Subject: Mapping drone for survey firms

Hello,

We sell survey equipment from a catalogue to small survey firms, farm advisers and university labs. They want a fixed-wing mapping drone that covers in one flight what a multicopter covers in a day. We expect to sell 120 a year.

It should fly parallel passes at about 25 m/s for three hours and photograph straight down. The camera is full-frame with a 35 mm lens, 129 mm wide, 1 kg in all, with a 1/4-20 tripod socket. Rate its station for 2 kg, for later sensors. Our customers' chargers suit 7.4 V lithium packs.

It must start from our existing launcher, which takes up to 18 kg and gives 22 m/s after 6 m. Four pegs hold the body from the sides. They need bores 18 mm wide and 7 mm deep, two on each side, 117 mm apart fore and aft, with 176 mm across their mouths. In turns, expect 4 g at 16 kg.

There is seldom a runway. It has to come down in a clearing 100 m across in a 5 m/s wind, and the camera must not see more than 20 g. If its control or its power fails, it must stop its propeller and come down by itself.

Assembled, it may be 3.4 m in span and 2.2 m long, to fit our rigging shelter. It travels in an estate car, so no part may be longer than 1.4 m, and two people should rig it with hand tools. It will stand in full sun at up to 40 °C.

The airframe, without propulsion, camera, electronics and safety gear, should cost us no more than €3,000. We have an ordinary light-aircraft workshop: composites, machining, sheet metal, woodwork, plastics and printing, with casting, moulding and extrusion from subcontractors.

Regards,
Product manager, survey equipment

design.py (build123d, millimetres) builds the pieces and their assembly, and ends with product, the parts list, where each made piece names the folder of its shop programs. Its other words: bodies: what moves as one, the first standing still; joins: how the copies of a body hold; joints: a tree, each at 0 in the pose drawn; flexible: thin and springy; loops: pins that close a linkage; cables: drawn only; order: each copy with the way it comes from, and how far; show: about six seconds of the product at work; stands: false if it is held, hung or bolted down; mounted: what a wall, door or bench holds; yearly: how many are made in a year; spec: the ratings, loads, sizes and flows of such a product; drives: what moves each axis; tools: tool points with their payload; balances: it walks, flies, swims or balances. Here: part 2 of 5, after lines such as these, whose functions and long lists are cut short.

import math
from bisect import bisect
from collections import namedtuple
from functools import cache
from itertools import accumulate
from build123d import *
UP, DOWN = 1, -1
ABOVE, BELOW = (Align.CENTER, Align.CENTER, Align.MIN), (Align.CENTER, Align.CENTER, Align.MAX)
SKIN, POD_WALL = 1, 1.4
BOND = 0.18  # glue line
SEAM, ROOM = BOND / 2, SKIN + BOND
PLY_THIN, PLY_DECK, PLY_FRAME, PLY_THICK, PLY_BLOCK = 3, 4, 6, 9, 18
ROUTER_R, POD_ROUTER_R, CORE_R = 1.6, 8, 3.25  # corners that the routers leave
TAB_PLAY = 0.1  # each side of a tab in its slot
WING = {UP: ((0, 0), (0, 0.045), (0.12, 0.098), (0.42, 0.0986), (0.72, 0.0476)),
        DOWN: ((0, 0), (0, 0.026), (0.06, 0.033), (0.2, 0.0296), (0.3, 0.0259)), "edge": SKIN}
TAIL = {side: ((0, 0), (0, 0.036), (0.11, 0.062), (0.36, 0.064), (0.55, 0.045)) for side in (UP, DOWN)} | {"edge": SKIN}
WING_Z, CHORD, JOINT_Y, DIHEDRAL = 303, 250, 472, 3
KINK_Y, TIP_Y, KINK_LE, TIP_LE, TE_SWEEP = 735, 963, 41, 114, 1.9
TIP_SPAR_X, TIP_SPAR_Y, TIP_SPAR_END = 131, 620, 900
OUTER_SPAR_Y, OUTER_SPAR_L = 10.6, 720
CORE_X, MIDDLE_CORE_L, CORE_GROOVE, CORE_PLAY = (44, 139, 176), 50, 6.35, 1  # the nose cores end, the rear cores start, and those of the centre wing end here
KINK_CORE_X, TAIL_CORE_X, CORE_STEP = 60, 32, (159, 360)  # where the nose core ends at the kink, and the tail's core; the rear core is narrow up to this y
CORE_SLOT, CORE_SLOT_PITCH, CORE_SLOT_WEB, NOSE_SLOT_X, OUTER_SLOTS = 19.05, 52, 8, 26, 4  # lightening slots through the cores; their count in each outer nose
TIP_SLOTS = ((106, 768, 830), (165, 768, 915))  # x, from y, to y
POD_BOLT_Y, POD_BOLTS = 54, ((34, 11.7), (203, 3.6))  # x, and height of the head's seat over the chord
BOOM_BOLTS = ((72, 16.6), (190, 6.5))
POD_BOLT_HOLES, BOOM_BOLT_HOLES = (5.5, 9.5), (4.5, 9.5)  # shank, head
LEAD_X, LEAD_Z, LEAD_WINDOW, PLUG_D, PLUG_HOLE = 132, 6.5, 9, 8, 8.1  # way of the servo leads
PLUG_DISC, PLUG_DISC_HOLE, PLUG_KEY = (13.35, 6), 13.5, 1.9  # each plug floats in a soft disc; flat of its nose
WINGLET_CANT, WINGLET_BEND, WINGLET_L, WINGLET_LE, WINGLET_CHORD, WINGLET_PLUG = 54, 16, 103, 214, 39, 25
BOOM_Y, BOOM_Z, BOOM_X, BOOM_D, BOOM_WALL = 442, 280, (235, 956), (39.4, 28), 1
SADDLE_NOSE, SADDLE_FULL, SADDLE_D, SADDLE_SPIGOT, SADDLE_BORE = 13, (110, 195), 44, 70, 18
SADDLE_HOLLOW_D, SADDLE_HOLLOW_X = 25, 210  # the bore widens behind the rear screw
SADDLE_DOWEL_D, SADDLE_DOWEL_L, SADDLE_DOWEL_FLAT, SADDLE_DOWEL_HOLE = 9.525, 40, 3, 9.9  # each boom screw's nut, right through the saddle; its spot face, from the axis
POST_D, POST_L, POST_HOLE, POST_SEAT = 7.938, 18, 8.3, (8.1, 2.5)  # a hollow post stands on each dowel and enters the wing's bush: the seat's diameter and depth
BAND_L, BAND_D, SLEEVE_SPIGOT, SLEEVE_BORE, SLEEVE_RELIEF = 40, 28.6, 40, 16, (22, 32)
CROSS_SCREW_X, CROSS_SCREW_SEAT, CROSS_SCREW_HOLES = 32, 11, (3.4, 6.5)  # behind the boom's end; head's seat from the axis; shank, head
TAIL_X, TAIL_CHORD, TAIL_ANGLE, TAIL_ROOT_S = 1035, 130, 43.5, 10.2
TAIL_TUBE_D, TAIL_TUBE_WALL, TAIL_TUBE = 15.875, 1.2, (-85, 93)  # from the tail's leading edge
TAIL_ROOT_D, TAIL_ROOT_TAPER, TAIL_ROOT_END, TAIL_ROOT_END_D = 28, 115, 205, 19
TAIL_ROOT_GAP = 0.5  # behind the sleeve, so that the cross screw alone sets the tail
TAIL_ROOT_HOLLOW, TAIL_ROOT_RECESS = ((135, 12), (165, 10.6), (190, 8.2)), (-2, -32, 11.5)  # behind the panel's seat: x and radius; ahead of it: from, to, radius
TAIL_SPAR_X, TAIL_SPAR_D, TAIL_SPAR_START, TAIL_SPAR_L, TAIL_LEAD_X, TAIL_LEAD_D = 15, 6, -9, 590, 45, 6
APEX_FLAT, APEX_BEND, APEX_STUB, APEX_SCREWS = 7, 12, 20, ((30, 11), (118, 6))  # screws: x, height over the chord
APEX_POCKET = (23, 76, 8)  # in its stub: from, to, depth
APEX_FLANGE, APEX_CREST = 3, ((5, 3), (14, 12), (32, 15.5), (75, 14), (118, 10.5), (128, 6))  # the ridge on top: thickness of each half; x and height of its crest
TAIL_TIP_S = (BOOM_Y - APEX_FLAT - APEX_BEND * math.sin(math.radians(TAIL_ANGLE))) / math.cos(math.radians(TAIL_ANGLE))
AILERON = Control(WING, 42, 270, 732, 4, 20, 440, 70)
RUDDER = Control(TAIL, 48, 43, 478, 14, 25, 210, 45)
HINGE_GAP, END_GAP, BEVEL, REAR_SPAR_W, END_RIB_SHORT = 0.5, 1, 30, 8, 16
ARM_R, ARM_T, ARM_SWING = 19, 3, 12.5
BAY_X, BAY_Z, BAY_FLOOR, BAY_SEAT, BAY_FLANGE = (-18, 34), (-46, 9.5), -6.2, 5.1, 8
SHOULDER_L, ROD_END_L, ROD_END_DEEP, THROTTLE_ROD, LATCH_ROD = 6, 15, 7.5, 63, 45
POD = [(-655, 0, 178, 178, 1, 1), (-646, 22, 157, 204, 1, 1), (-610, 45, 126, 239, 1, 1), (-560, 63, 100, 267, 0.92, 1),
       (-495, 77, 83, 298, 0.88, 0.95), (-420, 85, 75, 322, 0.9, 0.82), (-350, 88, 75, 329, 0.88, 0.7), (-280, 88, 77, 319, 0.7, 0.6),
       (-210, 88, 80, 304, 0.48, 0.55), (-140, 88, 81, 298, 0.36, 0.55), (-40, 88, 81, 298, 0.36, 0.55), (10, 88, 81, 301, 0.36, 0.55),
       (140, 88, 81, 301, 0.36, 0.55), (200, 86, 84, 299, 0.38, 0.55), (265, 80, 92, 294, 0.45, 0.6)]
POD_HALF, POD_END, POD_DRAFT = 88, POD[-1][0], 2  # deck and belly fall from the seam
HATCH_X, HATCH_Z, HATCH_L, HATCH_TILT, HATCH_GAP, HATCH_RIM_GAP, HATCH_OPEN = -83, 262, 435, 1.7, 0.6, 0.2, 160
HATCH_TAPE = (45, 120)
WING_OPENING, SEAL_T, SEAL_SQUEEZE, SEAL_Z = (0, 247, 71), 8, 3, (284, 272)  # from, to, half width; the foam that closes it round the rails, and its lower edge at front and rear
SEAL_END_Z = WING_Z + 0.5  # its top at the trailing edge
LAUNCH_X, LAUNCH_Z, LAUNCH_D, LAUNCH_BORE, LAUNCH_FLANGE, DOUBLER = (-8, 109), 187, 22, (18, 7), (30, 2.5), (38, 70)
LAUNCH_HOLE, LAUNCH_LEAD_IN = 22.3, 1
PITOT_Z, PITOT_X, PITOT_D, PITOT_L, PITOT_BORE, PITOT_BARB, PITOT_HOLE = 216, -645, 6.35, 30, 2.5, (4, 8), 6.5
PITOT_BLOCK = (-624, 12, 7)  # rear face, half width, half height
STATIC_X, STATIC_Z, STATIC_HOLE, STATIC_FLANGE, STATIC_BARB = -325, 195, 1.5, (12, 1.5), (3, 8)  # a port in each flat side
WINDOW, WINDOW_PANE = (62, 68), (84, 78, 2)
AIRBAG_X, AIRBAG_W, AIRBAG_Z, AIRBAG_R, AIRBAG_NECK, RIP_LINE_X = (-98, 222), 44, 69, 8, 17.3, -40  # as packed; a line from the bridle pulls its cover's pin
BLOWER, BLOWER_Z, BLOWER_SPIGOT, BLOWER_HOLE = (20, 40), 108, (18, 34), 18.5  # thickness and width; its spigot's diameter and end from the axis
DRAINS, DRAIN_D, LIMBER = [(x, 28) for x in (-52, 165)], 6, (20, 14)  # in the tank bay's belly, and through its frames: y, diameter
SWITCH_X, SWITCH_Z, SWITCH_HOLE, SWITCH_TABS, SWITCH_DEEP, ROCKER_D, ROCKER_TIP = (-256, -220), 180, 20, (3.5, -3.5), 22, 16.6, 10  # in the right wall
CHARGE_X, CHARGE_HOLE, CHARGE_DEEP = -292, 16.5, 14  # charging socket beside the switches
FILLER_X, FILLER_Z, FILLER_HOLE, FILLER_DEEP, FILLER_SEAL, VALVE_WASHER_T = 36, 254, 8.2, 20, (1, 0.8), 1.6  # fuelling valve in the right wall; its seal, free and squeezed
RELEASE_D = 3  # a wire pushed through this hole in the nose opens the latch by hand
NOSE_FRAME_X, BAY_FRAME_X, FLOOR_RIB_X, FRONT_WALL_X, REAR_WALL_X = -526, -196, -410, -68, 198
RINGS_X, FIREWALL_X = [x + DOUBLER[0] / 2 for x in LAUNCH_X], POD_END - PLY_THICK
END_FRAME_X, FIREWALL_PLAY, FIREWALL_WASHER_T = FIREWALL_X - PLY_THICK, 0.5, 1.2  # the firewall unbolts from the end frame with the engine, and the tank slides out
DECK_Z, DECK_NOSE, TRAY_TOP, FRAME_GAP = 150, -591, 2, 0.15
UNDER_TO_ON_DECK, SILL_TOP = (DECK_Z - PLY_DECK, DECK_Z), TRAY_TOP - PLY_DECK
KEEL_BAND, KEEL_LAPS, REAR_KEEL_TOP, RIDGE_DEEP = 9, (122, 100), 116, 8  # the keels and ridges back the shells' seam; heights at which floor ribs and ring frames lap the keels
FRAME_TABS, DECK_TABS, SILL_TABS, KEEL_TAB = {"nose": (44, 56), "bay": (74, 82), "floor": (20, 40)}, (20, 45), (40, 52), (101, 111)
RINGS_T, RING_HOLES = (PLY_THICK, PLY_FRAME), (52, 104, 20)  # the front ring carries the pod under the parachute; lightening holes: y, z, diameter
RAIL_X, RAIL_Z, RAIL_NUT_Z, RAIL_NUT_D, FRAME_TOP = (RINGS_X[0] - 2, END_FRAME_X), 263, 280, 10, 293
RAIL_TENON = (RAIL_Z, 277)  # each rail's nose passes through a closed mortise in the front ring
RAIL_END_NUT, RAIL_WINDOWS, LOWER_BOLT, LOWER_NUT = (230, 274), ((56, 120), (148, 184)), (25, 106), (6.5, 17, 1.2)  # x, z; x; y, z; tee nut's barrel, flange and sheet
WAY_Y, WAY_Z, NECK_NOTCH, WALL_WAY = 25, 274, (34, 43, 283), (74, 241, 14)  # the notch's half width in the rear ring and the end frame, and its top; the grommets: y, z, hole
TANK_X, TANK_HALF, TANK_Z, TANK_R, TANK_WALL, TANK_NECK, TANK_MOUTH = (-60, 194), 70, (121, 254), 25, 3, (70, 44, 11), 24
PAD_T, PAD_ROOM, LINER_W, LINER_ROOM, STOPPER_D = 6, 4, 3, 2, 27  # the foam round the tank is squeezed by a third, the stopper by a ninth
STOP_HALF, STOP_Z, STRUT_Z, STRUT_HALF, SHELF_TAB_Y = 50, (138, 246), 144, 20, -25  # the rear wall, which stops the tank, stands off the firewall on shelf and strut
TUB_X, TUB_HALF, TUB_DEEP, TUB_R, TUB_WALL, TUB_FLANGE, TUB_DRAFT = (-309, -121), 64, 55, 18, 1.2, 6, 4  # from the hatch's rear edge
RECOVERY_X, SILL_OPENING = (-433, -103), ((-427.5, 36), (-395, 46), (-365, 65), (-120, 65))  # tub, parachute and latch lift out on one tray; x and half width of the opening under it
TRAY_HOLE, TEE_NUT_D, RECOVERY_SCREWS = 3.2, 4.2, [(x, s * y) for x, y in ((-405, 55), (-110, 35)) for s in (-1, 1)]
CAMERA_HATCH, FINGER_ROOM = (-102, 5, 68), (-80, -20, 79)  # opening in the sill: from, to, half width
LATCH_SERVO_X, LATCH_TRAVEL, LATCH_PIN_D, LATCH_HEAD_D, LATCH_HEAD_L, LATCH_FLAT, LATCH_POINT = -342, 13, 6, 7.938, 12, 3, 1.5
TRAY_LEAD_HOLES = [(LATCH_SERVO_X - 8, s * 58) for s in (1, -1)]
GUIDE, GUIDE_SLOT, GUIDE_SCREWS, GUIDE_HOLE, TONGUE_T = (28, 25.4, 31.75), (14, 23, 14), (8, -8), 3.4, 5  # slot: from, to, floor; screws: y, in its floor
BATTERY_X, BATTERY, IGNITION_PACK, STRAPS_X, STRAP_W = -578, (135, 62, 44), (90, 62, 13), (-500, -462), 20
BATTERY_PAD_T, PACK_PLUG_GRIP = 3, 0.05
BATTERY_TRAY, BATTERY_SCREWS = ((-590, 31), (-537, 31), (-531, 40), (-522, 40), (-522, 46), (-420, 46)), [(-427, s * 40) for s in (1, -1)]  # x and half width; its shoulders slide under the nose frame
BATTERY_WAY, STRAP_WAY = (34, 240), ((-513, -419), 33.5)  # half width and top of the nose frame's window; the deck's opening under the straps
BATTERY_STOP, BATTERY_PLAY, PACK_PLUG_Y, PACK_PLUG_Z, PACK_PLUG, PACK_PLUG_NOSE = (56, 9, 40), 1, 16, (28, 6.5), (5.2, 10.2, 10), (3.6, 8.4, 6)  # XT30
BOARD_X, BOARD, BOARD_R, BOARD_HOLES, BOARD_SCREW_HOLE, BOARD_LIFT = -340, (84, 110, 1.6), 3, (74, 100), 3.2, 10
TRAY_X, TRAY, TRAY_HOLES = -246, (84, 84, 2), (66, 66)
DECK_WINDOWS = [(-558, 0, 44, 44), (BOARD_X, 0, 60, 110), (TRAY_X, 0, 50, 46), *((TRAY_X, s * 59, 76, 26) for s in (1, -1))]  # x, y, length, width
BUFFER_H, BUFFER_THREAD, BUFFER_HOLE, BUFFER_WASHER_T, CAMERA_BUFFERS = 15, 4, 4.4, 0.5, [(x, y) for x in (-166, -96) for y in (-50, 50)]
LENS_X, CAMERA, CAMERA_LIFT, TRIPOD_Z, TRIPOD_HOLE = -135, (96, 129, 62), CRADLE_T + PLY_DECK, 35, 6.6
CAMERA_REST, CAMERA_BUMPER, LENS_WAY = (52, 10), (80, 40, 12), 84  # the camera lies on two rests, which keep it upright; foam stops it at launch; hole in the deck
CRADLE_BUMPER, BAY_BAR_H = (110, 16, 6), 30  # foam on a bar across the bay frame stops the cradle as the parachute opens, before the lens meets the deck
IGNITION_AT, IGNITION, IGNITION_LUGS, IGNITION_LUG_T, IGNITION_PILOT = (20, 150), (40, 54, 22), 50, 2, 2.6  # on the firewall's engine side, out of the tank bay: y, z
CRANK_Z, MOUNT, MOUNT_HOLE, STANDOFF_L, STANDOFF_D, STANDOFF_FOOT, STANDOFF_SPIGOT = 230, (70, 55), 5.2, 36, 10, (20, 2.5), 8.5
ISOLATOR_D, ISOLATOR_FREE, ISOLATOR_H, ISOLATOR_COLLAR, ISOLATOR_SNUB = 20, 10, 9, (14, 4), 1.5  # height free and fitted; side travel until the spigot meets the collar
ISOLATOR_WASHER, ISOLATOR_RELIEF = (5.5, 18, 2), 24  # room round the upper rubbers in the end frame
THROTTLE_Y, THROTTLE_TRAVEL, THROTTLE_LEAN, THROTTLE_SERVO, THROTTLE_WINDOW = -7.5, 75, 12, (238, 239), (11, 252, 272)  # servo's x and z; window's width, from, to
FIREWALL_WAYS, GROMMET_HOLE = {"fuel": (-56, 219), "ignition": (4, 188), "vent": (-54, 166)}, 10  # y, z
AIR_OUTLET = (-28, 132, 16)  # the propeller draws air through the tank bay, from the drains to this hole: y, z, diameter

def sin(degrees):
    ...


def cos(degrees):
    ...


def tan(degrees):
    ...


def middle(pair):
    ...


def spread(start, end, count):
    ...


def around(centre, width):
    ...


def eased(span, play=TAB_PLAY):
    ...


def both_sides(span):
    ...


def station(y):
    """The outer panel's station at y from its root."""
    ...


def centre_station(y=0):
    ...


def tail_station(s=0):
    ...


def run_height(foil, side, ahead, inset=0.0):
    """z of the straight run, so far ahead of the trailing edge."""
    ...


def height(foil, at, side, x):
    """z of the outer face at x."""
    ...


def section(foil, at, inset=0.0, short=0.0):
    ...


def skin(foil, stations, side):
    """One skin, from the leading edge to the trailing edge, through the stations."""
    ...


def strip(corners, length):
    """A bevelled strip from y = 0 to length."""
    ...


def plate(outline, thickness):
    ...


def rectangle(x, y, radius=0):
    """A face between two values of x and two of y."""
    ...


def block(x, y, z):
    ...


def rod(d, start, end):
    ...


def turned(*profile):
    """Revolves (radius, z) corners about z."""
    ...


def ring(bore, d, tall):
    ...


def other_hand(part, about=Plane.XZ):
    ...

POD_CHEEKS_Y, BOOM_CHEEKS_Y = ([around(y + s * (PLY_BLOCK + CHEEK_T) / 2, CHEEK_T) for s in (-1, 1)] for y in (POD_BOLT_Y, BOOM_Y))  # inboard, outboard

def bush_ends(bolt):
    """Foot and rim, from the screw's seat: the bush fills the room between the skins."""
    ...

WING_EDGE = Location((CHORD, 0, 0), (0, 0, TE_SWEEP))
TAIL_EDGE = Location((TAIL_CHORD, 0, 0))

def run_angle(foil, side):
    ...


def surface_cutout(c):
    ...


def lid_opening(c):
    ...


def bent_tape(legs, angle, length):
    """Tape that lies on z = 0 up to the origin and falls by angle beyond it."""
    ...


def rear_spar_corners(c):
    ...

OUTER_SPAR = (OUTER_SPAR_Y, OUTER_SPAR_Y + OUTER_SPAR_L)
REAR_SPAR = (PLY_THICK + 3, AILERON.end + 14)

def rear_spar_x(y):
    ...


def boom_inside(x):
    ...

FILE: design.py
def saddle_seat(x):
    """The wing's underside over the boom's axis."""
    return WING_Z + run_height(WING, DOWN, CHORD - x) - BOOM_Z


SADDLE_END = BOOM_X[0] + SADDLE_SPIGOT
SADDLE_BORE_END = LEAD_X - 4
SADDLE_DOWELS = [(x, WING_Z - BOOM_Z + seat + bush_ends((x, seat))[0] + POST_SEAT[1] - POST_L - SADDLE_DOWEL_FLAT) for x, seat in BOOM_BOLTS]  # x, z
SADDLE_HOLES = [(PLUG_DISC_HOLE, LEAD_X, 0), *((POST_HOLE, x, z) for x, z in SADDLE_DOWELS)]  # from the seat: diameter, x, floor


def saddle_nose():
    r = SADDLE_D / 2
    return Edge.make_bezier((SADDLE_NOSE, 0), (SADDLE_NOSE, 0.6 * r), (SADDLE_NOSE + 30, r), (SADDLE_FULL[0], r))


def saddle_corners():
    """Radius over x, from behind the nose to the spigot's end."""
    return [*((x, SADDLE_D / 2) for x in SADDLE_FULL), (BOOM_X[0], BOOM_D[0] / 2), *((x, boom_inside(x) / 2 - SEAM) for x in (BOOM_X[0], SADDLE_END))]


def make_boom_saddle():
    with BuildPart() as saddle:
        with BuildSketch():
            with BuildLine():
                add(saddle_nose())
                Polyline(*saddle_corners(), (SADDLE_END, SADDLE_HOLLOW_D / 2), (SADDLE_HOLLOW_X, SADDLE_HOLLOW_D / 2),
                         (SADDLE_HOLLOW_X - (SADDLE_HOLLOW_D - SADDLE_BORE) / 2 / tan(59), SADDLE_BORE / 2), (SADDLE_BORE_END, SADDLE_BORE / 2),
                         (SADDLE_BORE_END - SADDLE_BORE / 2 / tan(59), 0), (SADDLE_NOSE, 0))
            make_face()
        revolve(axis=Axis.X)
        split(bisect_by=Plane((0, 0, saddle_seat(0)), z_dir=(-tan(run_angle(WING, DOWN)), 0, 1)), keep=Keep.BOTTOM)
        for d, x, floor in SADDLE_HOLES:
            add(rod(d, (x, 0, floor), (x, 0, SADDLE_D)), mode=Mode.SUBTRACT)
        for x, z in SADDLE_DOWELS:
            add(rod(SADDLE_DOWEL_HOLE, (x, -SADDLE_D, z), (x, SADDLE_D, z)), mode=Mode.SUBTRACT)
    return saddle.part


def make_saddle_dowel():
    with BuildPart() as dowel:
        Cylinder(SADDLE_DOWEL_D / 2, SADDLE_DOWEL_L, rotation=(90, 0, 0))
        Hole(2)  # M4 for the boom screw
        with Locations((0, 0, SADDLE_DOWEL_FLAT)):
            Cylinder(POST_SEAT[0] / 2, SADDLE_DOWEL_D, align=ABOVE, mode=Mode.SUBTRACT)
    return dowel.part


def make_saddle_post():
    """It locates the boom, and the screw clamps bush, post and dowel with no wood between them. Posts and dowels are bonded with the boom screwed to its wing."""
    r, bore = POST_D / 2, BOOM_BOLT_HOLES[0] / 2
    return turned((bore, 0), (r, 0), (r, POST_L - 0.3), (r - 0.3, POST_L), (bore, POST_L))


def make_boom():
    length = BOOM_X[1] - BOOM_X[0]
    return turned((BOOM_D[0] / 2 - BOOM_WALL, 0), (BOOM_D[0] / 2, 0), (BOOM_D[1] / 2, length), (BOOM_D[1] / 2 - BOOM_WALL, length))


SLEEVE_SPIGOT_D = boom_inside(BOOM_X[1]) - 0.1


def make_boom_sleeve():
    """z aft from the boom's end; the cross screw comes from -y.
    It is screwed to the finished tail first, and bonded into the rigged boom with it, which clocks it and lines it up."""
    spigot, band, bore, relief = SLEEVE_SPIGOT_D / 2, BAND_D / 2, SLEEVE_BORE / 2, SLEEVE_RELIEF[0] / 2
    with BuildPart() as sleeve:
        add(turned((relief, -SLEEVE_SPIGOT), (spigot - 0.5, -SLEEVE_SPIGOT), (spigot, 0.5 - SLEEVE_SPIGOT), (spigot, 0), (band, 0), (band, BAND_L - 0.5), (band - 0.5, BAND_L),
                   (bore + 0.5, BAND_L), (bore, BAND_L - 0.5), (bore, SLEEVE_RELIEF[1] - SLEEVE_SPIGOT), (relief, SLEEVE_RELIEF[1] - SLEEVE_SPIGOT)))
        add(rod(3, (0, 0, CROSS_SCREW_X), (0, BAND_D, CROSS_SCREW_X)), mode=Mode.SUBTRACT)  # M3
        add(rod(CROSS_SCREW_HOLES[0], (0, 0, CROSS_SCREW_X), (0, -BAND_D, CROSS_SCREW_X)), mode=Mode.SUBTRACT)
        add(rod(CROSS_SCREW_HOLES[1], (0, -CROSS_SCREW_SEAT, CROSS_SCREW_X), (0, -BAND_D, CROSS_SCREW_X)), mode=Mode.SUBTRACT)
    return sleeve.part


def make_socket_disc():
    """It holds the tail servo's socket in the sleeve"""
    return ring(PLUG_HOLE, SLEEVE_RELIEF[0] - 0.1, PLY_FRAME)


# ---------------------------------------------------------------- tail (the left panel: y up the panel from the boom's axis, z outward)

TAIL_ROOT_START = BOOM_X[1] + BAND_L + TAIL_ROOT_GAP - TAIL_X
TAIL_TUBE_HOLES = [(BOOM_X[1] + CROSS_SCREW_X - TAIL_X, 3.2, True), (TAIL_SPAR_X, TAIL_SPAR_D + 0.1, True), (TAIL_LEAD_X, TAIL_LEAD_D, False)]  # x, diameter, both walls
TAIL_SKIN = (TAIL_ROOT_S, TAIL_TIP_S - SEAM)
TAIL_REAR_SPAR = (TAIL_ROOT_S + 1, TAIL_TIP_S - APEX_STUB - 0.2)


def tail_cutouts(side):
    return {"ruddervator bay": surface_cutout(RUDDER).moved(TAIL_EDGE)} | ({"servo opening": lid_opening(RUDDER).moved(TAIL_EDGE)} if side == DOWN else {})


def tail_skin(side):
    with BuildPart() as part:
        add(skin(TAIL, [tail_station(s) for s in TAIL_SKIN], side))
        for cutout in tail_cutouts(side).values():
            extrude(cutout, 30, both=True, mode=Mode.SUBTRACT)
    return part.part


def make_left_tail_outer_skin():
    return tail_skin(UP)


def make_left_tail_inner_skin():
    return tail_skin(DOWN)


def make_right_tail_outer_skin():
    return other_hand(tail_skin(UP))


def make_right_tail_inner_skin():
    return other_hand(tail_skin(DOWN))


def make_tail_spar():
    return turned((0, 0), (TAIL_SPAR_D / 2, 0), (TAIL_SPAR_D / 2, TAIL_SPAR_L), (0, TAIL_SPAR_L))


def make_tail_rear_spar():
    return strip(rear_spar_corners(RUDDER), TAIL_REAR_SPAR[1] - TAIL_REAR_SPAR[0])


def make_tail_tube():
    with BuildPart() as tube:
        with BuildSketch(Plane.YZ.offset(TAIL_TUBE[0])):
            Circle(TAIL_TUBE_D / 2)
            Circle(TAIL_TUBE_D / 2 - TAIL_TUBE_WALL, mode=Mode.SUBTRACT)
        extrude(amount=TAIL_TUBE[1] - TAIL_TUBE[0])
        for x, d, both in TAIL_TUBE_HOLES:
            add(rod(d, (x, -TAIL_TUBE_D * both, 0), (x, TAIL_TUBE_D, 0)), mode=Mode.SUBTRACT)
    return tube.part


def make_plug_disc():
    """Rubber of 30 Shore, in which a plug follows its socket. It is bonded with the joint shut, which clocks the plug."""
    return ring(PLUG_HOLE, *PLUG_DISC)


def make_tail_root():
    r, end, bore = TAIL_ROOT_D / 2, TAIL_ROOT_END_D / 2, TAIL_TUBE_D / 2 + 0.15
    rear, front, wide = TAIL_ROOT_RECESS
    recess = [(rear, bore), (rear - wide + bore, wide), (front + wide - bore, wide), (front, bore)]
    with BuildPart() as root:
        with BuildSketch():
            with BuildLine():
                hollow = Polyline((sum(TAIL_ROOT_HOLLOW[-1]), 0), *TAIL_ROOT_HOLLOW[::-1], (TAIL_CHORD + 1, bore), *recess,
                                  (TAIL_ROOT_START, bore), (TAIL_ROOT_START, r), (TAIL_ROOT_TAPER, r))
                taper = TangentArc((TAIL_ROOT_TAPER, r), (TAIL_ROOT_END - end, end), tangent=(1, 0))
                Bezier(taper @ 1, taper @ 1 + (taper % 1) * 0.6 * end, (TAIL_ROOT_END, 0.55 * end), (TAIL_ROOT_END, 0))
                Line((TAIL_ROOT_END, 0), hollow @ 0)
            make_face()
        revolve(axis=Axis.X)
        extrude(Face(section(TAIL, tail_station(TAIL_ROOT_S - SEAM), -BOND, -BOND)), r, dir=(0, 1, 0), mode=Mode.SUBTRACT)  # seat of the panel
        add(rod(TAIL_SPAR_D + 0.3, (TAIL_SPAR_X, TAIL_SPAR_START - 0.5, 0), (TAIL_SPAR_X, r, 0)), mode=Mode.SUBTRACT)
        add(rod(TAIL_LEAD_D, (TAIL_LEAD_X, 0, 0), (TAIL_LEAD_X, r, 0)), mode=Mode.SUBTRACT)
    return root.part


# The flat top of the tail, seen from the tip of a panel
APEX_TOP = Pos(Z=-APEX_BEND) * Rot(-TAIL_ANGLE, 0, 0) * Pos(0, APEX_FLAT, APEX_BEND)


def apex_half():
    """y = 0 at the panel's tip. The halves meet in an upright ridge, which two screws cross."""
    outline, half = Face(section(TAIL, tail_station())), APEX_FLANGE + SEAM
    with BuildPart() as apex:
        revolve(outline, Axis((0, 0, -APEX_BEND), (-1, 0, 0)), TAIL_ANGLE)
        add(Solid.extrude(outline.moved(Pos(Y=-APEX_FLAT)), (0, APEX_FLAT - SEAM, 0)).moved(APEX_TOP))
        with BuildSketch(Plane(APEX_TOP * Location(Plane.XZ.offset(SEAM)))):
            with BuildLine():
                crest = Spline(*APEX_CREST)
                Polyline(crest @ 1, (APEX_CREST[-1][0], 0), (APEX_CREST[0][0], 0), crest @ 0)
            make_face()
        extrude(amount=APEX_FLANGE)
        extrude(Face(section(TAIL, tail_station(), ROOM, END_RIB_SHORT)), APEX_STUB, dir=(0, -1, 0))
        add(rod(TAIL_SPAR_D + 0.3, (TAIL_SPAR_X, -APEX_STUB, 0), (TAIL_SPAR_X, TAIL_SPAR_START + TAIL_SPAR_L - TAIL_TIP_S + 1, 0)), mode=Mode.SUBTRACT)
        with BuildSketch(Plane.XZ):
            with Locations((middle(APEX_POCKET[:2]), 0)):
                SlotOverall(APEX_POCKET[1] - APEX_POCKET[0], APEX_POCKET[2])
        extrude(amount=APEX_STUB, mode=Mode.SUBTRACT)
        for x, z in APEX_SCREWS:
            add(rod(3.2, (x, -half, z), (x, 1, z)).moved(APEX_TOP), mode=Mode.SUBTRACT)
            add(rod(9, (x, -25, z), (x, -half, z)).moved(APEX_TOP), mode=Mode.SUBTRACT)
    return apex.part


def make_left_apex():
    return apex_half()


def make_right_apex():
    return other_hand(apex_half())


# ---------------------------------------------------------------- foam cores
# They are bonded to both skins and back the seam at the leading edge; beside the spars they leave the skins free over 42 mm at most, too little to buckle.
# A groove is cut from below: x, z, from y, to y. A slot goes right through: x, and the y of each end's centre.

Core = namedtuple("Core", "foil stations plan grooves slots", defaults=[(), ()])
NOSE_CORE_L, REAR_CORE_L = (y - POD_CHEEKS_Y[1][1] for y in (BOOM_CHEEKS_Y[0][1], BOOM_CHEEKS_Y[0][0]))
AHEAD = -5  # of any leading edge


def foam_core(c):
    with BuildPart() as foam:
        add(Solid.make_loft([section(c.foil, at, ROOM, END_RIB_SHORT) for at in c.stations], ruled=True))
        extrude(c.plan, 30, both=True, mode=Mode.INTERSECT)
        for x, z, start, end in c.grooves:
            with BuildSketch(Plane.XZ.offset(-start)):
                with Locations((x, z - 15)):
                    SlotCenterToCenter(30, CORE_GROOVE, rotation=90)
            extrude(amount=start - end, mode=Mode.SUBTRACT)
        for x, start, end in c.slots:
            with BuildSketch():
                with Locations((x, middle((start, end)))):
                    SlotCenterToCenter(end - start, CORE_SLOT, rotation=90)
            extrude(amount=30, both=True, mode=Mode.SUBTRACT)
    return foam.part


def slot_ends(y):
    return around(y, CORE_SLOT_PITCH - CORE_SLOT_WEB - CORE_SLOT)


def centre_core(length, rear):
    y, x = around(0, length - BOND), CORE_X[1:] if rear else (AHEAD, CORE_X[0])
    count = int((length - CORE_SLOT_WEB) / CORE_SLOT_PITCH) if length > 2 * CORE_SLOT_PITCH else 0
    slots = [(middle(x) if rear else NOSE_SLOT_X, *slot_ends(CORE_SLOT_PITCH * (k - (count - 1) / 2))) for k in range(count)]
    return Core(WING, [centre_station(v) for v in eased(y, 1)], rectangle(x, y), slots=slots)


def servo_window(c, edge):
    x = -c.chord - c.rod
    return rectangle(eased([x + v for v in BAY_X], CORE_PLAY), eased([c.horn + v for v in BAY_Z], BAY_FLANGE + CORE_PLAY), CORE_R).moved(edge)


def outer_nose_core():
    with BuildSketch() as plan:
        Polygon(*[(station(y)[1] + AHEAD, y) for y in OUTER_SPAR[::-1]], *zip((CORE_X[0], KINK_CORE_X), OUTER_SPAR), align=None)
    along = [CORE_SLOT_WEB + CORE_SLOT_PITCH * (k + 0.5) for k in range(OUTER_SLOTS)]
    slots = [(NOSE_SLOT_X + (KINK_CORE_X - CORE_X[0]) * y / OUTER_SPAR_L, *slot_ends(OUTER_SPAR_Y + y)) for y in along]
    return Core(WING, [station(0), station(KINK_Y)], plan.sketch, slots=slots)


def outer_rear_core():
    front, ends = CORE_X[1], (OUTER_SPAR_Y, TIP_SPAR_Y - PLY_THIN - SEAM)
    with BuildSketch() as plan:
        Polygon(*[(front, y) for y in ends[::-1]], *[(rear_spar_x(y) - SEAM, y) for y in ends], align=None)
        add(servo_window(AILERON, WING_EDGE), mode=Mode.SUBTRACT)
        add(rectangle((CORE_STEP[0], CHORD), (0, CORE_STEP[1]), CORE_R), mode=Mode.SUBTRACT)
    return Core(WING, [station(0), station(KINK_Y)], plan.sketch)


def tip_core():
    with BuildSketch() as plan:
        add(rectangle((station(KINK_Y)[1] + AHEAD, station(KINK_Y)[1] + station(KINK_Y)[2] - END_RIB_SHORT - 8), (REAR_SPAR[1], TIP_Y - WINGLET_PLUG)))
        add(rectangle(around(TIP_SPAR_X, 2 * CORE_R + 0.1), (KINK_Y, TIP_SPAR_END + CORE_R), CORE_R), mode=Mode.SUBTRACT)
    return Core(WING, [station(KINK_Y), station(TIP_Y)], plan.sketch, slots=TIP_SLOTS)


def tail_core():
    """Of the left panel."""
    window = servo_window(RUDDER, TAIL_EDGE).bounding_box()
    with BuildSketch() as plan:
        add(rectangle((AHEAD, TAIL_CORE_X), TAIL_REAR_SPAR))
        add(rectangle((TAIL_SPAR_X + 1, TAIL_CHORD), (window.min.Y, window.max.Y), CORE_R), mode=Mode.SUBTRACT)
    return Core(TAIL, [tail_station(s) for s in TAIL_SKIN], plan.sketch, [(TAIL_SPAR_X, 0, *TAIL_SKIN)])


CENTRE_CORES = {"centre nose": (NOSE_CORE_L, False), "centre rear": (REAR_CORE_L, True), "middle nose": (2 * POD_CHEEKS_Y[0][0], False), "middle rear": (MIDDLE_CORE_L, True)}


def make_centre_nose_core():
    return foam_core(centre_core(*CENTRE_CORES["centre nose"]))


def make_centre_rear_core():
    return foam_core(centre_core(*CENTRE_CORES["centre rear"]))


def make_middle_nose_core():
    return foam_core(centre_core(*CENTRE_CORES["middle nose"]))


def make_middle_rear_core():
    return foam_core(centre_core(*CENTRE_CORES["middle rear"]))


def make_right_nose_core():
    return foam_core(outer_nose_core())


def make_left_nose_core():
    return other_hand(make_right_nose_core())


def make_right_rear_core():
    return foam_core(outer_rear_core())


def make_left_rear_core():
    return other_hand(make_right_rear_core())


def make_right_tip_core():
    return foam_core(tip_core())


def make_left_tip_core():
    return other_hand(make_right_tip_core())


def make_left_tail_core():
    return foam_core(tail_core())


def make_right_tail_core():
    return other_hand(make_left_tail_core())


# ---------------------------------------------------------------- pod

@cache
def pod_row(x):
    """The row at x, on curves through the given rows that never overshoot them."""
    run = [math.sqrt(r[0] - POD[0][0]) for r in POD]
    rates = [[(v - u) / (t - s) for u, v in zip(a, b)] for a, b, s, t in zip(POD, POD[1:], run, run[1:])]
    slopes = [rates[0], *([2 * p * q / (p + q) if p * q > 0 else 0 for p, q in zip(a, b)] for a, b in zip(rates, rates[1:])), rates[-1]]
    s = math.sqrt(x - POD[0][0])
    k = min(bisect(run, s), len(run) - 1) - 1
    h = run[k + 1] - run[k]
    t = (s - run[k]) / h
    return [(1 + 2 * t) * (1 - t) ** 2 * a + t * (1 - t) ** 2 * h * p + t * t * (3 - 2 * t) * b + t * t * (t - 1) * h * q
            for a, b, p, q in zip(POD[k], POD[k + 1], slopes[k], slopes[k + 1])][1:]


@cache
def pod_points(x, count):
    """Evenly spaced points on the right half of the section at x, from the top down."""
    w, belly, top, upper, lower = pod_row(x)
    h, turns = (top - belly) / 2, [1.5 * k for k in range(61)]
    fine = [(0, h), *((w - upper * w * (1 - sin(t)), h - upper * h * (1 - cos(t))) for t in turns),
            *((w - lower * w * (1 - cos(t)), lower * h * (1 - sin(t)) - h) for t in turns), (0, -h)]
    fine = [Vector(x, y, belly + h + z * (1 - y * tan(POD_DRAFT) / h)) for y, z in fine]
    run = [0, *accumulate((b - a).length + 1e-9 for a, b in zip(fine, fine[1:]))]
    spots = [(min(bisect(run, s := run[-1] * k / count), len(run) - 1) - 1, s) for k in range(count + 1)]
    return [fine[i] + (fine[i + 1] - fine[i]) * ((s - run[i]) / (run[i + 1] - run[i])) for i, s in spots]


def pod_inside(x, inset, flat=True, count=36):
    """Those points, inset square to the skin; flat keeps them in the plane at x."""
    points, ahead = pod_points(x, count), pod_points(x + 0.05, count)
    ring = [Vector(x, -points[1].Y, points[1].Z), *points, Vector(x, -points[-2].Y, points[-2].Z)]
    normals = [(c - a).cross(q - p).normalized() for a, p, c, q in zip(ring, points, ring[2:], ahead)]
    if flat:
        normals = [Vector(0, n.Y, n.Z) / (n.Y ** 2 + n.Z ** 2) for n in normals]
    return [p + n * inset for p, n in zip(points, normals)]


def pod_side(points, hand):
    step, fall = (points[1] - points[0]).length, tan(POD_DRAFT)
    return Edge.make_spline([Vector(p.X, hand * p.Y, p.Z) for p in points], [Vector(0, hand, -fall) * step, Vector(0, -hand, -fall) * step],
                            parameters=list(range(len(points))), scale=False)


def pod_wire(points):
    return Wire([pod_side(points, hand) for hand in (1, -1)])


def pod_rings(inset=0.0):
    """Half sections at smooth steps along the crown; they run on past the pod's end."""
    start, end = POD[0][0] + 0.2, POD_END + 25
    crown = [(x, pod_row(x)[2]) for x in (start + (end - start) * (k / 300) ** 2 for k in range(301))]
    run = [0, *accumulate(math.dist(a, b) for a, b in zip(crown, crown[1:]))]
    spots = [(min(bisect(run, s := run[-1] * (k / 47) ** 1.15), 300) - 1, s) for k in range(48)]
    rings = [pod_inside(crown[i][0] + (crown[i + 1][0] - crown[i][0]) * (s - run[i]) / (run[i + 1] - run[i]), inset, False) for i, s in spots]
    for k in (0, -1):
        rings[k] = [Vector(rings[k][0].X, p.Y, p.Z) for p in rings[k]]
    return rings


@cache
def pod_body(inset=0.0):
    return Solid.make_loft([pod_wire(points) for points in pod_rings(inset)])


@cache
def pod_skin():
    return (pod_body() & block((-700, POD_END), (-100, 100), (0, 400))) - pod_body(POD_WALL)


HATCH_FRAME = Location((HATCH_X, 0, HATCH_Z), (0, -HATCH_TILT, 0))  # on the hatch's lower edge, at its rear


def hatch_outline(gap=0.0, rim=0.0):
    """Seen from the side, in the hatch's frame."""
    return rectangle((-HATCH_L - gap, gap), (-rim, 120), POD_ROUTER_R)


def pod_side_holes(hand):
    right = [*((x, SWITCH_Z, SWITCH_HOLE) for x in SWITCH_X), (CHARGE_X, SWITCH_Z, CHARGE_HOLE), (FILLER_X, FILLER_Z, FILLER_HOLE)]
    return [*((x, LAUNCH_Z, LAUNCH_HOLE) for x in LAUNCH_X), (STATIC_X, STATIC_Z, STATIC_HOLE), *right * (hand > 0)]


LATCH_Z = TRAY_TOP - BAY_FLOOR + ARM_R
RELEASE_WAY = [(HATCH_FRAME * Pos(x, 0, LATCH_Z)).position for x in (-HATCH_L - 35, -HATCH_L - 8)]  # in line with the latch pin
BLOWER_X = FRONT_WALL_X - BLOWER[0] / 2

def pod_shell(hand):
    with BuildPart() as shell:
        add(pod_skin())
        add(block((-700, 300), (SEAM, 100) if hand > 0 else (-100, -SEAM), (0, 400)), mode=Mode.INTERSECT)
        extrude(HATCH_FRAME * (Plane.XZ * hatch_outline(HATCH_GAP, HATCH_RIM_GAP)), 100, both=True, mode=Mode.SUBTRACT)
        add(block(WING_OPENING[:2], (-WING_OPENING[2], WING_OPENING[2]), (HATCH_Z, 320)), mode=Mode.SUBTRACT)
        with Locations((LENS_X, 0, pod_row(LENS_X)[1])):
            Box(*WINDOW, 20, mode=Mode.SUBTRACT)
        add(rod(PITOT_HOLE, (PITOT_X - 10, 0, PITOT_Z), (PITOT_X + PITOT_L, 0, PITOT_Z)), mode=Mode.SUBTRACT)
        add(rod(RELEASE_D, *RELEASE_WAY), mode=Mode.SUBTRACT)
        add(rod(BLOWER_HOLE, (BLOWER_X, 0, AIRBAG_Z), (BLOWER_X, 0, BLOWER_Z)), mode=Mode.SUBTRACT)
        for x, y in DRAINS:
            add(rod(DRAIN_D, (x, hand * y, pod_row(x)[1] - 1), (x, hand * y, pod_row(x)[1] + 6)), mode=Mode.SUBTRACT)
        for x, z, d in pod_side_holes(hand):
            add(rod(d, (x, hand * (POD_HALF - 8), z), (x, hand * (POD_HALF + 5), z)), mode=Mode.SUBTRACT)
    return shell.part


def make_right_pod_shell():
    return pod_shell(1)


def make_left_pod_shell():
    return pod_shell(-1)


def make_hatch():
    with BuildPart() as hatch:
        add(pod_skin().moved(HATCH_FRAME.inverse()))
        extrude(Plane.XZ * hatch_outline(), 100, both=True, mode=Mode.INTERSECT)
    return hatch.part


def make_hatch_tape():
    """It lies across the deck's ridge: x across the pod."""
    return bent_tape(HATCH_TAPE[1] / 2, 2 * POD_DRAFT, HATCH_TAPE[0])


def pod_room(x, gap):
    """The room inside the pod at x, as a face in (y, z)."""
    return Plane.YZ.offset(x).to_local_coords(Face(pod_wire(pod_inside(x, POD_WALL + gap))))


def pod_half_width(x, z):
    points = pod_inside(x, POD_WALL + BOND, count=90)
    a, b = next((a, b) for a, b in zip(points, points[1:]) if a.Z >= z > b.Z)
    return a.Y + (b.Y - a.Y) * (z - a.Z) / (b.Z - a.Z)


def pod_frame(x, thickness, z=(0, 400), windows=(), holes=(), tabs=(), gap=FRAME_GAP):
    """A frame between two heights, cut to the narrower of its two faces. Tabs are spans of y on both sides, which enter the deck."""
    with BuildPart() as frame:
        with BuildSketch():
            add(min(pod_room(x, gap), pod_room(x + thickness, gap), key=lambda face: face.area))
            add(rectangle((-100, 100), z), mode=Mode.INTERSECT)
            for y in both_sides(tabs) if tabs else ():
                add(rectangle(y, UNDER_TO_ON_DECK))
            for window in windows:
                add(window, mode=Mode.SUBTRACT)
            for y, level, d in holes:
                with Locations((y, level)):
                    Circle(d / 2, mode=Mode.SUBTRACT)
        extrude(amount=thickness, dir=(0, 0, 1))
    return frame.part


def sill_under(x):
    return HATCH_Z + (x - HATCH_X) * tan(HATCH_TILT) + (SILL_TOP - PLY_FRAME) / cos(HATCH_TILT)


def sill_slots(x):
    return [rectangle(eased(y), eased((sill_under(x), sill_under(x) + PLY_FRAME), 2 * TAB_PLAY)) for y in both_sides(SILL_TABS)]


KEEL_SLOT, RAIL_Y = eased(around(0, PLY_THICK)), around(POD_BOLT_Y, PLY_BLOCK)


def make_nose_frame():
    half, top = BATTERY_WAY
    for_tray = rectangle(eased(around(0, 2 * BATTERY_TRAY[2][1]), 0.3), (DECK_Z - 1, DECK_Z + PLY_DECK + 0.2))
    holes = [(0, RELEASE_WAY[1].Z, RELEASE_D + 1), (-50, 185, 8)]  # for the release wire and the pitot hose
    return pod_frame(NOSE_FRAME_X, PLY_DECK, (DECK_Z, 400), [rectangle((-half, half), (DECK_Z - 20, top), 3), for_tray, *sill_slots(NOSE_FRAME_X + PLY_DECK / 2)], holes, FRAME_TABS["nose"])


def make_bay_frame():
    top = sill_under(BAY_FRAME_X)
    for_tee_nuts = [rectangle(around(y, 14), (top - 3, top + 5), 1) for _, y in RECOVERY_SCREWS[2:]]
    for_leads = [rectangle(y, (205, 232), 3) for y in both_sides((60, 80))]
    return pod_frame(BAY_FRAME_X, PLY_DECK, (DECK_Z, top), [rectangle((-72, 72), (DECK_Z + BAY_BAR_H, DECK_Z + 88), 16), *for_tee_nuts, *for_leads], tabs=FRAME_TABS["bay"])


def floor_rib(x):
    return pod_frame(x, PLY_DECK, (0, DECK_Z - PLY_DECK), [rectangle(KEEL_SLOT, (0, KEEL_LAPS[0]))], [(y, 118, 34) for y in (-32, 32)], FRAME_TABS["floor"])


def make_front_floor_rib():
    return floor_rib(FLOOR_RIB_X)


def make_rear_floor_rib():
    return floor_rib(BAY_FRAME_X)


DECK_RIDGE_Z = pod_row(FRONT_WALL_X)[2] - POD_WALL - RIDGE_DEEP


def make_front_wall():
    """It shuts the tank bay off from the electrics: its slots are bonded, its two grommets sealed round the leads."""
    slots = [*(rectangle(eased(y), eased(UNDER_TO_ON_DECK)) for y in both_sides(DECK_TABS)), *sill_slots(FRONT_WALL_X + PLY_DECK / 2),
             rectangle(KEEL_SLOT, eased(KEEL_TAB)), rectangle(KEEL_SLOT, (DECK_RIDGE_Z, 320))]
    return pod_frame(FRONT_WALL_X, PLY_DECK, windows=slots, holes=[(s * WALL_WAY[0], *WALL_WAY[1:]) for s in (1, -1)])


SHELF_Z = THROTTLE_SERVO[1] + BAY_FLOOR - PLY_FRAME
STOP_TABS = [(around(y, 30), (z, z + PLY_FRAME)) for y, z in ((SHELF_TAB_Y, SHELF_Z), (0, STRUT_Z))]


def stop_slots():
    return [rectangle(eased(y), eased(z, 2 * TAB_PLAY)) for y, z in STOP_TABS]


def make_rear_wall():
    with BuildSketch() as outline:
        add(rectangle((-STOP_HALF, STOP_HALF), STOP_Z, 8))
        add([rectangle(around(0, 44), around(middle(TANK_Z), 40), 12), *stop_slots()], mode=Mode.SUBTRACT)
    return plate(outline.sketch, PLY_DECK)


def tank_outline(gap):
    return rectangle((-TANK_HALF - gap, TANK_HALF + gap), (TANK_Z[0] - gap, TANK_Z[1] + gap), TANK_R + gap)


def neck_notch(half):
    return rectangle((-half, half), (TANK_Z[1] - 20, NECK_NOTCH[2]), 8)


def tank_ring(k, windows, holes=()):
    """A frame round the tank, lapped over the keel."""
    x = RINGS_X[k]
    low = [(s * y, z, d) for y, z, d in ((LIMBER[0], pod_row(x)[1] + POD_WALL, LIMBER[1]), RING_HOLES) for s in (1, -1)]
    return pod_frame(x, RINGS_T[k], (0, FRAME_TOP), [tank_outline(LINER_ROOM), rectangle(KEEL_SLOT, (0, KEEL_LAPS[1])), *windows], [*low, *holes])


def make_front_ring():
    """Its full bridge closes over the rails' tenons, and takes the moment of their pull off its legs."""
    mortises = [rectangle(eased(y), eased(RAIL_TENON)) for y in both_sides(RAIL_Y)]
    return tank_ring(0, mortises, [(s * WAY_Y, WAY_Z, WALL_WAY[2]) for s in (1, -1)])


def make_ring_frame():
    for_rails = [rectangle(eased(y), (RAIL_Z, 320)) for y in both_sides(RAIL_Y)]
    for_seals = [rectangle(y, (SEAL_Z[0], 320)) for y in both_sides((POD_BOLT_Y, WING_OPENING[2] + TAB_PLAY))]
    return tank_ring(1, [neck_notch(NECK_NOTCH[0]), *for_rails, *for_seals])


UPPER_BOLTS, LOWER_BOLTS = ([(s * y, z) for s in (1, -1)] for y, z in ((POD_BOLT_Y, RAIL_END_NUT[1]), LOWER_BOLT))
MOUNT_SPOTS = [(s * MOUNT[0] / 2, t * MOUNT[1] / 2) for s in (1, -1) for t in (1, -1)]


def make_end_frame():
    return pod_frame(END_FRAME_X, PLY_THICK, windows=[tank_outline(LINER_ROOM), neck_notch(NECK_NOTCH[1]), rectangle(KEEL_SLOT, eased(KEEL_TAB))],
                     holes=[*((*p, POD_BOLT_HOLES[0]) for p in UPPER_BOLTS), *((*p, LOWER_NUT[0]) for p in LOWER_BOLTS),
                            *((y, CRANK_Z + z, ISOLATOR_RELIEF) for y, z in MOUNT_SPOTS if z > 0)])


@cache
def seam_room():
    """The room inside the pod beside its seam, as a face in (x, z)."""
    beside = Plane.XZ.offset(PLY_THICK / 2)
    return beside.to_local_coords(pod_body(POD_WALL + BOND).split(beside).faces().filter_by(Plane.XZ)[0])


def keel_windows(spans, top):
    """Between the given values of x: they leave a band along the belly and one under the top."""
    with BuildSketch() as windows:
        for x in spans:
            Polygon(*[(v, pod_row(v)[1] + POD_WALL + KEEL_BAND) for v in x], *[(v, top - KEEL_BAND) for v in x[::-1]], align=None)
        fillet(windows.vertices(), 6)
    return windows.sketch


def make_front_keel():
    """It runs on round the nose, up to the pitot block."""
    top, end = DECK_Z - PLY_DECK, BAY_FRAME_X + PLY_DECK + 8
    with BuildSketch() as outline:
        add(seam_room())
        add(rectangle((POD[0][0], end), (0, PITOT_Z - PITOT_BLOCK[2] - BOND)), mode=Mode.INTERSECT)
        add([rectangle((DECK_NOSE, 0), (top, 400)), rectangle((DECK_NOSE - 48, DECK_NOSE + 20), (top + 14, 400), 24)], mode=Mode.SUBTRACT)
        add([rectangle(eased((x, x + PLY_DECK)), (KEEL_LAPS[0], 400)) for x in (FLOOR_RIB_X, BAY_FRAME_X)], mode=Mode.SUBTRACT)
        add(keel_windows([(-560, -496), (-486, -420), (-396, -340), (-330, -273), (-263, -206)], top), mode=Mode.SUBTRACT)
    return plate(outline.sketch, PLY_THICK)


def make_rear_keel():
    with BuildSketch() as outline:
        add(seam_room())
        add(rectangle((FRONT_WALL_X + PLY_DECK, END_FRAME_X), (0, REAR_KEEL_TOP)), mode=Mode.INTERSECT)
        add(rectangle((FRONT_WALL_X, FIREWALL_X - 1), KEEL_TAB))
        add([rectangle(eased((x, x + thickness)), (KEEL_LAPS[1], 400)) for x, thickness in zip(RINGS_X, RINGS_T)], mode=Mode.SUBTRACT)
        add(keel_windows([(-54, 1), (30, 69), (79, 118), (144, 195)], REAR_KEEL_TOP), mode=Mode.SUBTRACT)
    return plate(outline.sketch, PLY_THICK)


def make_nose_ridge():
    """From the pitot block to the nose frame; the release wire passes over its end."""
    wire = RELEASE_WAY[0].Z - RELEASE_D / 2 - 0.5
    with BuildSketch() as outline:
        add(seam_room())
        add(rectangle((POD[0][0], NOSE_FRAME_X), (PITOT_Z + PITOT_BLOCK[2] + BOND, wire)), mode=Mode.INTERSECT)
        add(seam_room().moved(Pos(RIDGE_DEEP, -1.5 * RIDGE_DEEP)), mode=Mode.SUBTRACT)
    return plate(outline.sketch, PLY_THICK)


def make_deck_ridge():
    with BuildSketch() as outline:
        add(seam_room())
        add(rectangle((HATCH_X + 2, WING_OPENING[0]), (DECK_RIDGE_Z, 400)), mode=Mode.INTERSECT)
    return plate(outline.sketch, PLY_THICK)


def make_tank_liner():
    with BuildPart() as liner:
        with BuildSketch():
            add(tank_outline(LINER_ROOM))
            add([tank_outline(LINER_ROOM - LINER_W), neck_notch(NECK_NOTCH[0])], mode=Mode.SUBTRACT)
        extrude(amount=PAD_T)
    return liner.part


ROD_SIDE = ARM_T / 2 + SHOULDER_L / 2  # from the arm's middle to the pushrod's


def make_firewall():
    y, (module_y, module_z) = THROTTLE_Y + ROD_SIDE, IGNITION_AT
    holes = [*((a, CRANK_Z + b, ISOLATOR_COLLAR[0]) for a, b in MOUNT_SPOTS), *((*p, GROMMET_HOLE) for p in FIREWALL_WAYS.values()), AIR_OUTLET,
             *((*p, POD_BOLT_HOLES[0]) for p in UPPER_BOLTS + LOWER_BOLTS), *((module_y, z, IGNITION_PILOT) for z in around(module_z, IGNITION_LUGS))]
    return pod_frame(FIREWALL_X, PLY_THICK, windows=[rectangle(around(y, THROTTLE_WINDOW[0]), THROTTLE_WINDOW[1:], 4), *stop_slots()], holes=holes, gap=FIREWALL_PLAY)


def floor_outline(xs, half_width):
    with BuildSketch() as outline:
        with BuildLine():
            right, left = (Spline(*[(x, s * half_width(x)) for x in xs]) for s in (1, -1))
            Line(right @ 0, left @ 0)
            Line(right @ 1, left @ 1)
        make_face()
    return outline.sketch


def corners(x, pitch):
    return [(x + s * pitch[0] / 2, t * pitch[1] / 2) for s in (-1, 1) for t in (-1, 1)]


BOARD_SPOTS, TRAY_BUFFERS = corners(BOARD_X, BOARD_HOLES), corners(TRAY_X, TRAY_HOLES)
BATTERY_END = BATTERY_X + BATTERY[0]
BATTERY_STOPS_X = (BATTERY_X - BATTERY_PLAY - PLY_FRAME, BATTERY_END + BATTERY_PLAY)


def make_deck():
    with BuildPart() as deck:
        with BuildSketch():
            add(floor_outline(spread(DECK_NOSE, FRONT_WALL_X, 28), lambda x: min(pod_half_width(x, z) for z in UNDER_TO_ON_DECK)))
            add([rectangle((FRONT_WALL_X, FRONT_WALL_X + PLY_DECK), y) for y in both_sides(DECK_TABS)])
            for x, frame in ((NOSE_FRAME_X, "nose"), (BAY_FRAME_X, "bay"), (BAY_FRAME_X, "floor"), (FLOOR_RIB_X, "floor")):
                add([rectangle(eased((x, x + PLY_DECK)), eased(y)) for y in both_sides(FRAME_TABS[frame])], mode=Mode.SUBTRACT)
            add(rectangle(STRAP_WAY[0], around(0, 2 * STRAP_WAY[1]), 3), mode=Mode.SUBTRACT)
            for d, spots in ((LENS_WAY, [(LENS_X, 0)]), (3.4, BOARD_SPOTS), (BUFFER_HOLE, TRAY_BUFFERS + CAMERA_BUFFERS), (TEE_NUT_D, BATTERY_SCREWS)):
                with Locations(*spots):
                    Circle(d / 2, mode=Mode.SUBTRACT)
            add([rectangle(around(x, length), around(y, width), 12) for x, y, length, width in DECK_WINDOWS], mode=Mode.SUBTRACT)
        extrude(amount=PLY_DECK, dir=(0, 0, 1))
    return deck.part


def symmetric(half):
    """A face from the corners of its right half."""
    with BuildSketch() as face:
        Polygon(*[(x, -y) for x, y in half], *half[::-1], align=None)
    return face.sketch


def make_battery_tray():
    """The packs are strapped to it on the bench."""
    with BuildSketch() as outline:
        add(symmetric(BATTERY_TRAY))
        with Locations(*[(x, s * (BATTERY[1] / 2 + 1)) for x in STRAPS_X for s in (1, -1)]):
            RectangleRounded(STRAP_W + 3, 4.5, 1, mode=Mode.SUBTRACT)
        add([rectangle(eased((x, x + PLY_FRAME)), eased(around(0, BATTERY_STOP[2]))) for x in BATTERY_STOPS_X], mode=Mode.SUBTRACT)
        add([rectangle(x, around(0, 40), 8) for x in ((-568, -516), (-506, -454))], mode=Mode.SUBTRACT)
        with Locations(*BATTERY_SCREWS):
            Circle(TRAY_HOLE / 2, mode=Mode.SUBTRACT)
    return plate(outline.sketch, PLY_DECK)


SILL_X = [(x - HATCH_X + z * sin(HATCH_TILT)) / cos(HATCH_TILT) for x, z in ((NOSE_FRAME_X + PLY_DECK, SILL_TOP), (FRONT_WALL_X, SILL_TOP - PLY_FRAME))]
LATCH_EYE_X = LATCH_SERVO_X - LATCH_ROD - LATCH_TRAVEL / 2  # shut
GUIDE_X = LATCH_EYE_X - LATCH_HEAD_L / 2  # its rear face
TONGUE_X = GUIDE_X - middle(GUIDE_SLOT)
GUIDE_SPOTS = [(TONGUE_X, y) for y in GUIDE_SCREWS]


def rim_outline(x, z, gap):
    """In the hatch's frame: the room between the walls, between two values of x and two heights."""
    return floor_outline(spread(*x, 24), lambda v: min(pod_half_width(p.X, p.Z) for p in ((HATCH_FRAME * Pos(v, 0, level)).position for level in z)) - gap)


def make_sill():
    with BuildSketch() as opening:
        add(symmetric(SILL_OPENING))
        fillet(opening.vertices(), 3)
    with BuildSketch() as outline:
        add(rim_outline(SILL_X, (SILL_TOP - PLY_FRAME, SILL_TOP), 0))
        add([rectangle(eased(SILL_X, PLY_DECK - 0.3), y) for y in both_sides(SILL_TABS)])
        add([opening.sketch, *(rectangle((start, end), (-half, half), 3) for start, end, half in (CAMERA_HATCH, FINGER_ROOM))], mode=Mode.SUBTRACT)
        with Locations(*RECOVERY_SCREWS):
            Circle(TEE_NUT_D / 2, mode=Mode.SUBTRACT)
    return plate(outline.sketch, PLY_FRAME)


def make_recovery_tray():
    """Its edge stands a little above the pod's rim and centres the hatch."""
    with BuildSketch() as outline:
        add(rim_outline(RECOVERY_X, (SILL_TOP, TRAY_TOP), 0.3))
        fillet(outline.vertices(), 14)
        add(rectangle(eased(TUB_X, 0.4), eased(around(0, 2 * TUB_HALF), 0.4), TUB_R), mode=Mode.SUBTRACT)
        for d, spots in ((TRAY_HOLE, RECOVERY_SCREWS), (TEE_NUT_D, GUIDE_SPOTS), (8, TRAY_LEAD_HOLES)):
            with Locations(*spots):
                Circle(d / 2, mode=Mode.SUBTRACT)
    return plate(outline.sketch, PLY_DECK)


def make_battery_stop():
    """It stands in its slot: y is up, from the tray's top."""
    width, tall, tab = BATTERY_STOP
    with BuildSketch() as outline:
        add([rectangle(around(0, width), (0, tall)), rectangle(around(0, tab), (-PLY_DECK + 0.5, 0))])
    return plate(outline.sketch, PLY_FRAME)


def wing_profile(lift=0.0):
    return Plane.XZ.to_local_coords(Face(section(WING, centre_station()))).moved(Pos(Y=WING_Z + lift))


RAIL_NUTS = [*((x, RAIL_NUT_Z) for x, _ in POD_BOLTS), RAIL_END_NUT]
RAIL_END_DEEP = RAIL_X[1] - RAIL_END_NUT[0] + 13
RAIL_SHOULDER = RINGS_X[0] + RINGS_T[0] + CORE_R  # the router's corner clears the ring


def make_wing_rail():
    """It is bonded in with wing and firewall screwed on, which sets it and clocks its nuts."""
    with BuildPart() as rail:
        with BuildSketch():
            add(rectangle(RAIL_X, (RAIL_Z, WING_Z)))
            add([wing_profile(), *(rectangle(x, around(RAIL_NUT_Z - 2, 14), 6.5) for x in RAIL_WINDOWS)], mode=Mode.SUBTRACT)
            add(rectangle((0, RAIL_SHOULDER), (RAIL_TENON[1], 320), CORE_R), mode=Mode.SUBTRACT)
            with Locations(*RAIL_NUTS):
                Circle(RAIL_NUT_D / 2 + 0.05, mode=Mode.SUBTRACT)
        extrude(amount=PLY_BLOCK, dir=(0, 0, 1))
        for x, _ in POD_BOLTS:
            add(rod(POD_BOLT_HOLES[0], (x, RAIL_Z, PLY_BLOCK / 2), (x, WING_Z, PLY_BLOCK / 2)), mode=Mode.SUBTRACT)
        add(rod(POD_BOLT_HOLES[0], *[(x, RAIL_END_NUT[1], PLY_BLOCK / 2) for x in (RAIL_X[1], RAIL_X[1] - RAIL_END_DEEP)]), mode=Mode.SUBTRACT)
    return rail.part


def make_side_seal():
    with BuildSketch() as outline:
        Polygon((0, SEAL_Z[0]), (RINGS_X[1] + PLY_FRAME, SEAL_Z[0]), (RAIL_X[1], SEAL_Z[1]), (RAIL_X[1], SEAL_END_Z), (0, WING_Z - 1), align=None)
        add([wing_profile(SEAL_SQUEEZE), rectangle((RINGS_X[0], RINGS_X[0] + RINGS_T[0]), (0, FRAME_TOP))], mode=Mode.SUBTRACT)
    return plate(outline.sketch, SEAL_T)


def end_seal(half, x):
    top = min(WING_Z + height(WING, centre_station(), DOWN, x) + SEAL_SQUEEZE, SEAL_END_Z)
    return plate(rectangle((-half, half), (SEAL_Z[0], top)), SEAL_T)


def make_front_seal():
    return end_seal(RAIL_Y[1], SEAL_T / 2)


def make_rear_seal():
    return end_seal(RAIL_Y[0], RAIL_X[1] - SEAL_T / 2)


def make_launch_doubler():
    with BuildPart() as doubler:
        with BuildSketch():
            Rectangle(*DOUBLER)
            Circle(LAUNCH_D / 2 + 0.05, mode=Mode.SUBTRACT)
        extrude(amount=PLY_FRAME)
    return doubler.part


LAUNCH_L = PLY_FRAME + BOND / 2 + POD_WALL


def make_launch_socket():
    """The catapult's peg enters it from +z."""
    r, bore, floor = LAUNCH_D / 2, LAUNCH_BORE[0] / 2, LAUNCH_L - LAUNCH_BORE[1]
    return turned((0, -LAUNCH_FLANGE[1]), (LAUNCH_FLANGE[0] / 2, -LAUNCH_FLANGE[1]), (LAUNCH_FLANGE[0] / 2, 0), (r, 0), (r, LAUNCH_L),
                  (bore + LAUNCH_LEAD_IN, LAUNCH_L), (bore, LAUNCH_L - LAUNCH_LEAD_IN), (bore, floor), (0, floor))


def stand_off(y, tab):
    """Between rear wall and firewall, with a tab in each."""
    with BuildSketch() as outline:
        add([rectangle((REAR_WALL_X + PLY_DECK, FIREWALL_X), y), rectangle((REAR_WALL_X, POD_END - 1), tab)])
    return plate(outline.sketch, PLY_FRAME)


def make_throttle_shelf():
    return stand_off((THROTTLE_Y + BAY_Z[0] - 3, THROTTLE_Y + BAY_Z[1] + 3), STOP_TABS[0][0])


def make_tank_strut():
    return stand_off((-STRUT_HALF, STRUT_HALF), STOP_TABS[1][0])


def make_battery_pad():
    x, y = (size / 2 - 3 for size in IGNITION_PACK[:2])
    return plate(rectangle((-x, x), (-y, y), 4), BATTERY_PAD_T)


def make_tank_pad():
    with BuildPart() as pad:
        with BuildSketch():
            RectangleRounded(2 * (TANK_HALF - TANK_R), TANK_Z[1] - TANK_Z[0] - 2 * TANK_R, 8)
            RectangleRounded(44, 40, 12, mode=Mode.SUBTRACT)
        extrude(amount=PAD_T)
    return pad.part


def tank_body(inset=0.0):
    x, d, tall = TANK_NECK
    with BuildPart() as body:
        add(block((TANK_X[0] + inset, TANK_X[1] - inset), (inset - TANK_HALF, TANK_HALF - inset), (TANK_Z[0] + inset, TANK_Z[1] - inset)))
        fillet(body.edges(), TANK_R - inset)
        add(rod(d - 2 * inset, (x, 0, TANK_Z[1] - 10), (x, 0, TANK_Z[1] + tall - inset)))
        fillet(body.edges().group_by(Axis.Z)[-1], 6 - inset)
        fillet(body.edges().filter_by(GeomType.CIRCLE).sort_by_distance((x, 0, TANK_Z[1] - 5))[0], 3 + inset)
    return body.part


def make_fuel_tank():
    x, _, tall = TANK_NECK
    with BuildPart() as tank:
        add(tank_body())
        add(tank_body(TANK_WALL), mode=Mode.SUBTRACT)
        add(rod(TANK_MOUTH, (x, 0, TANK_Z[1]), (x, 0, TANK_Z[1] + tall)), mode=Mode.SUBTRACT)
    return tank.part
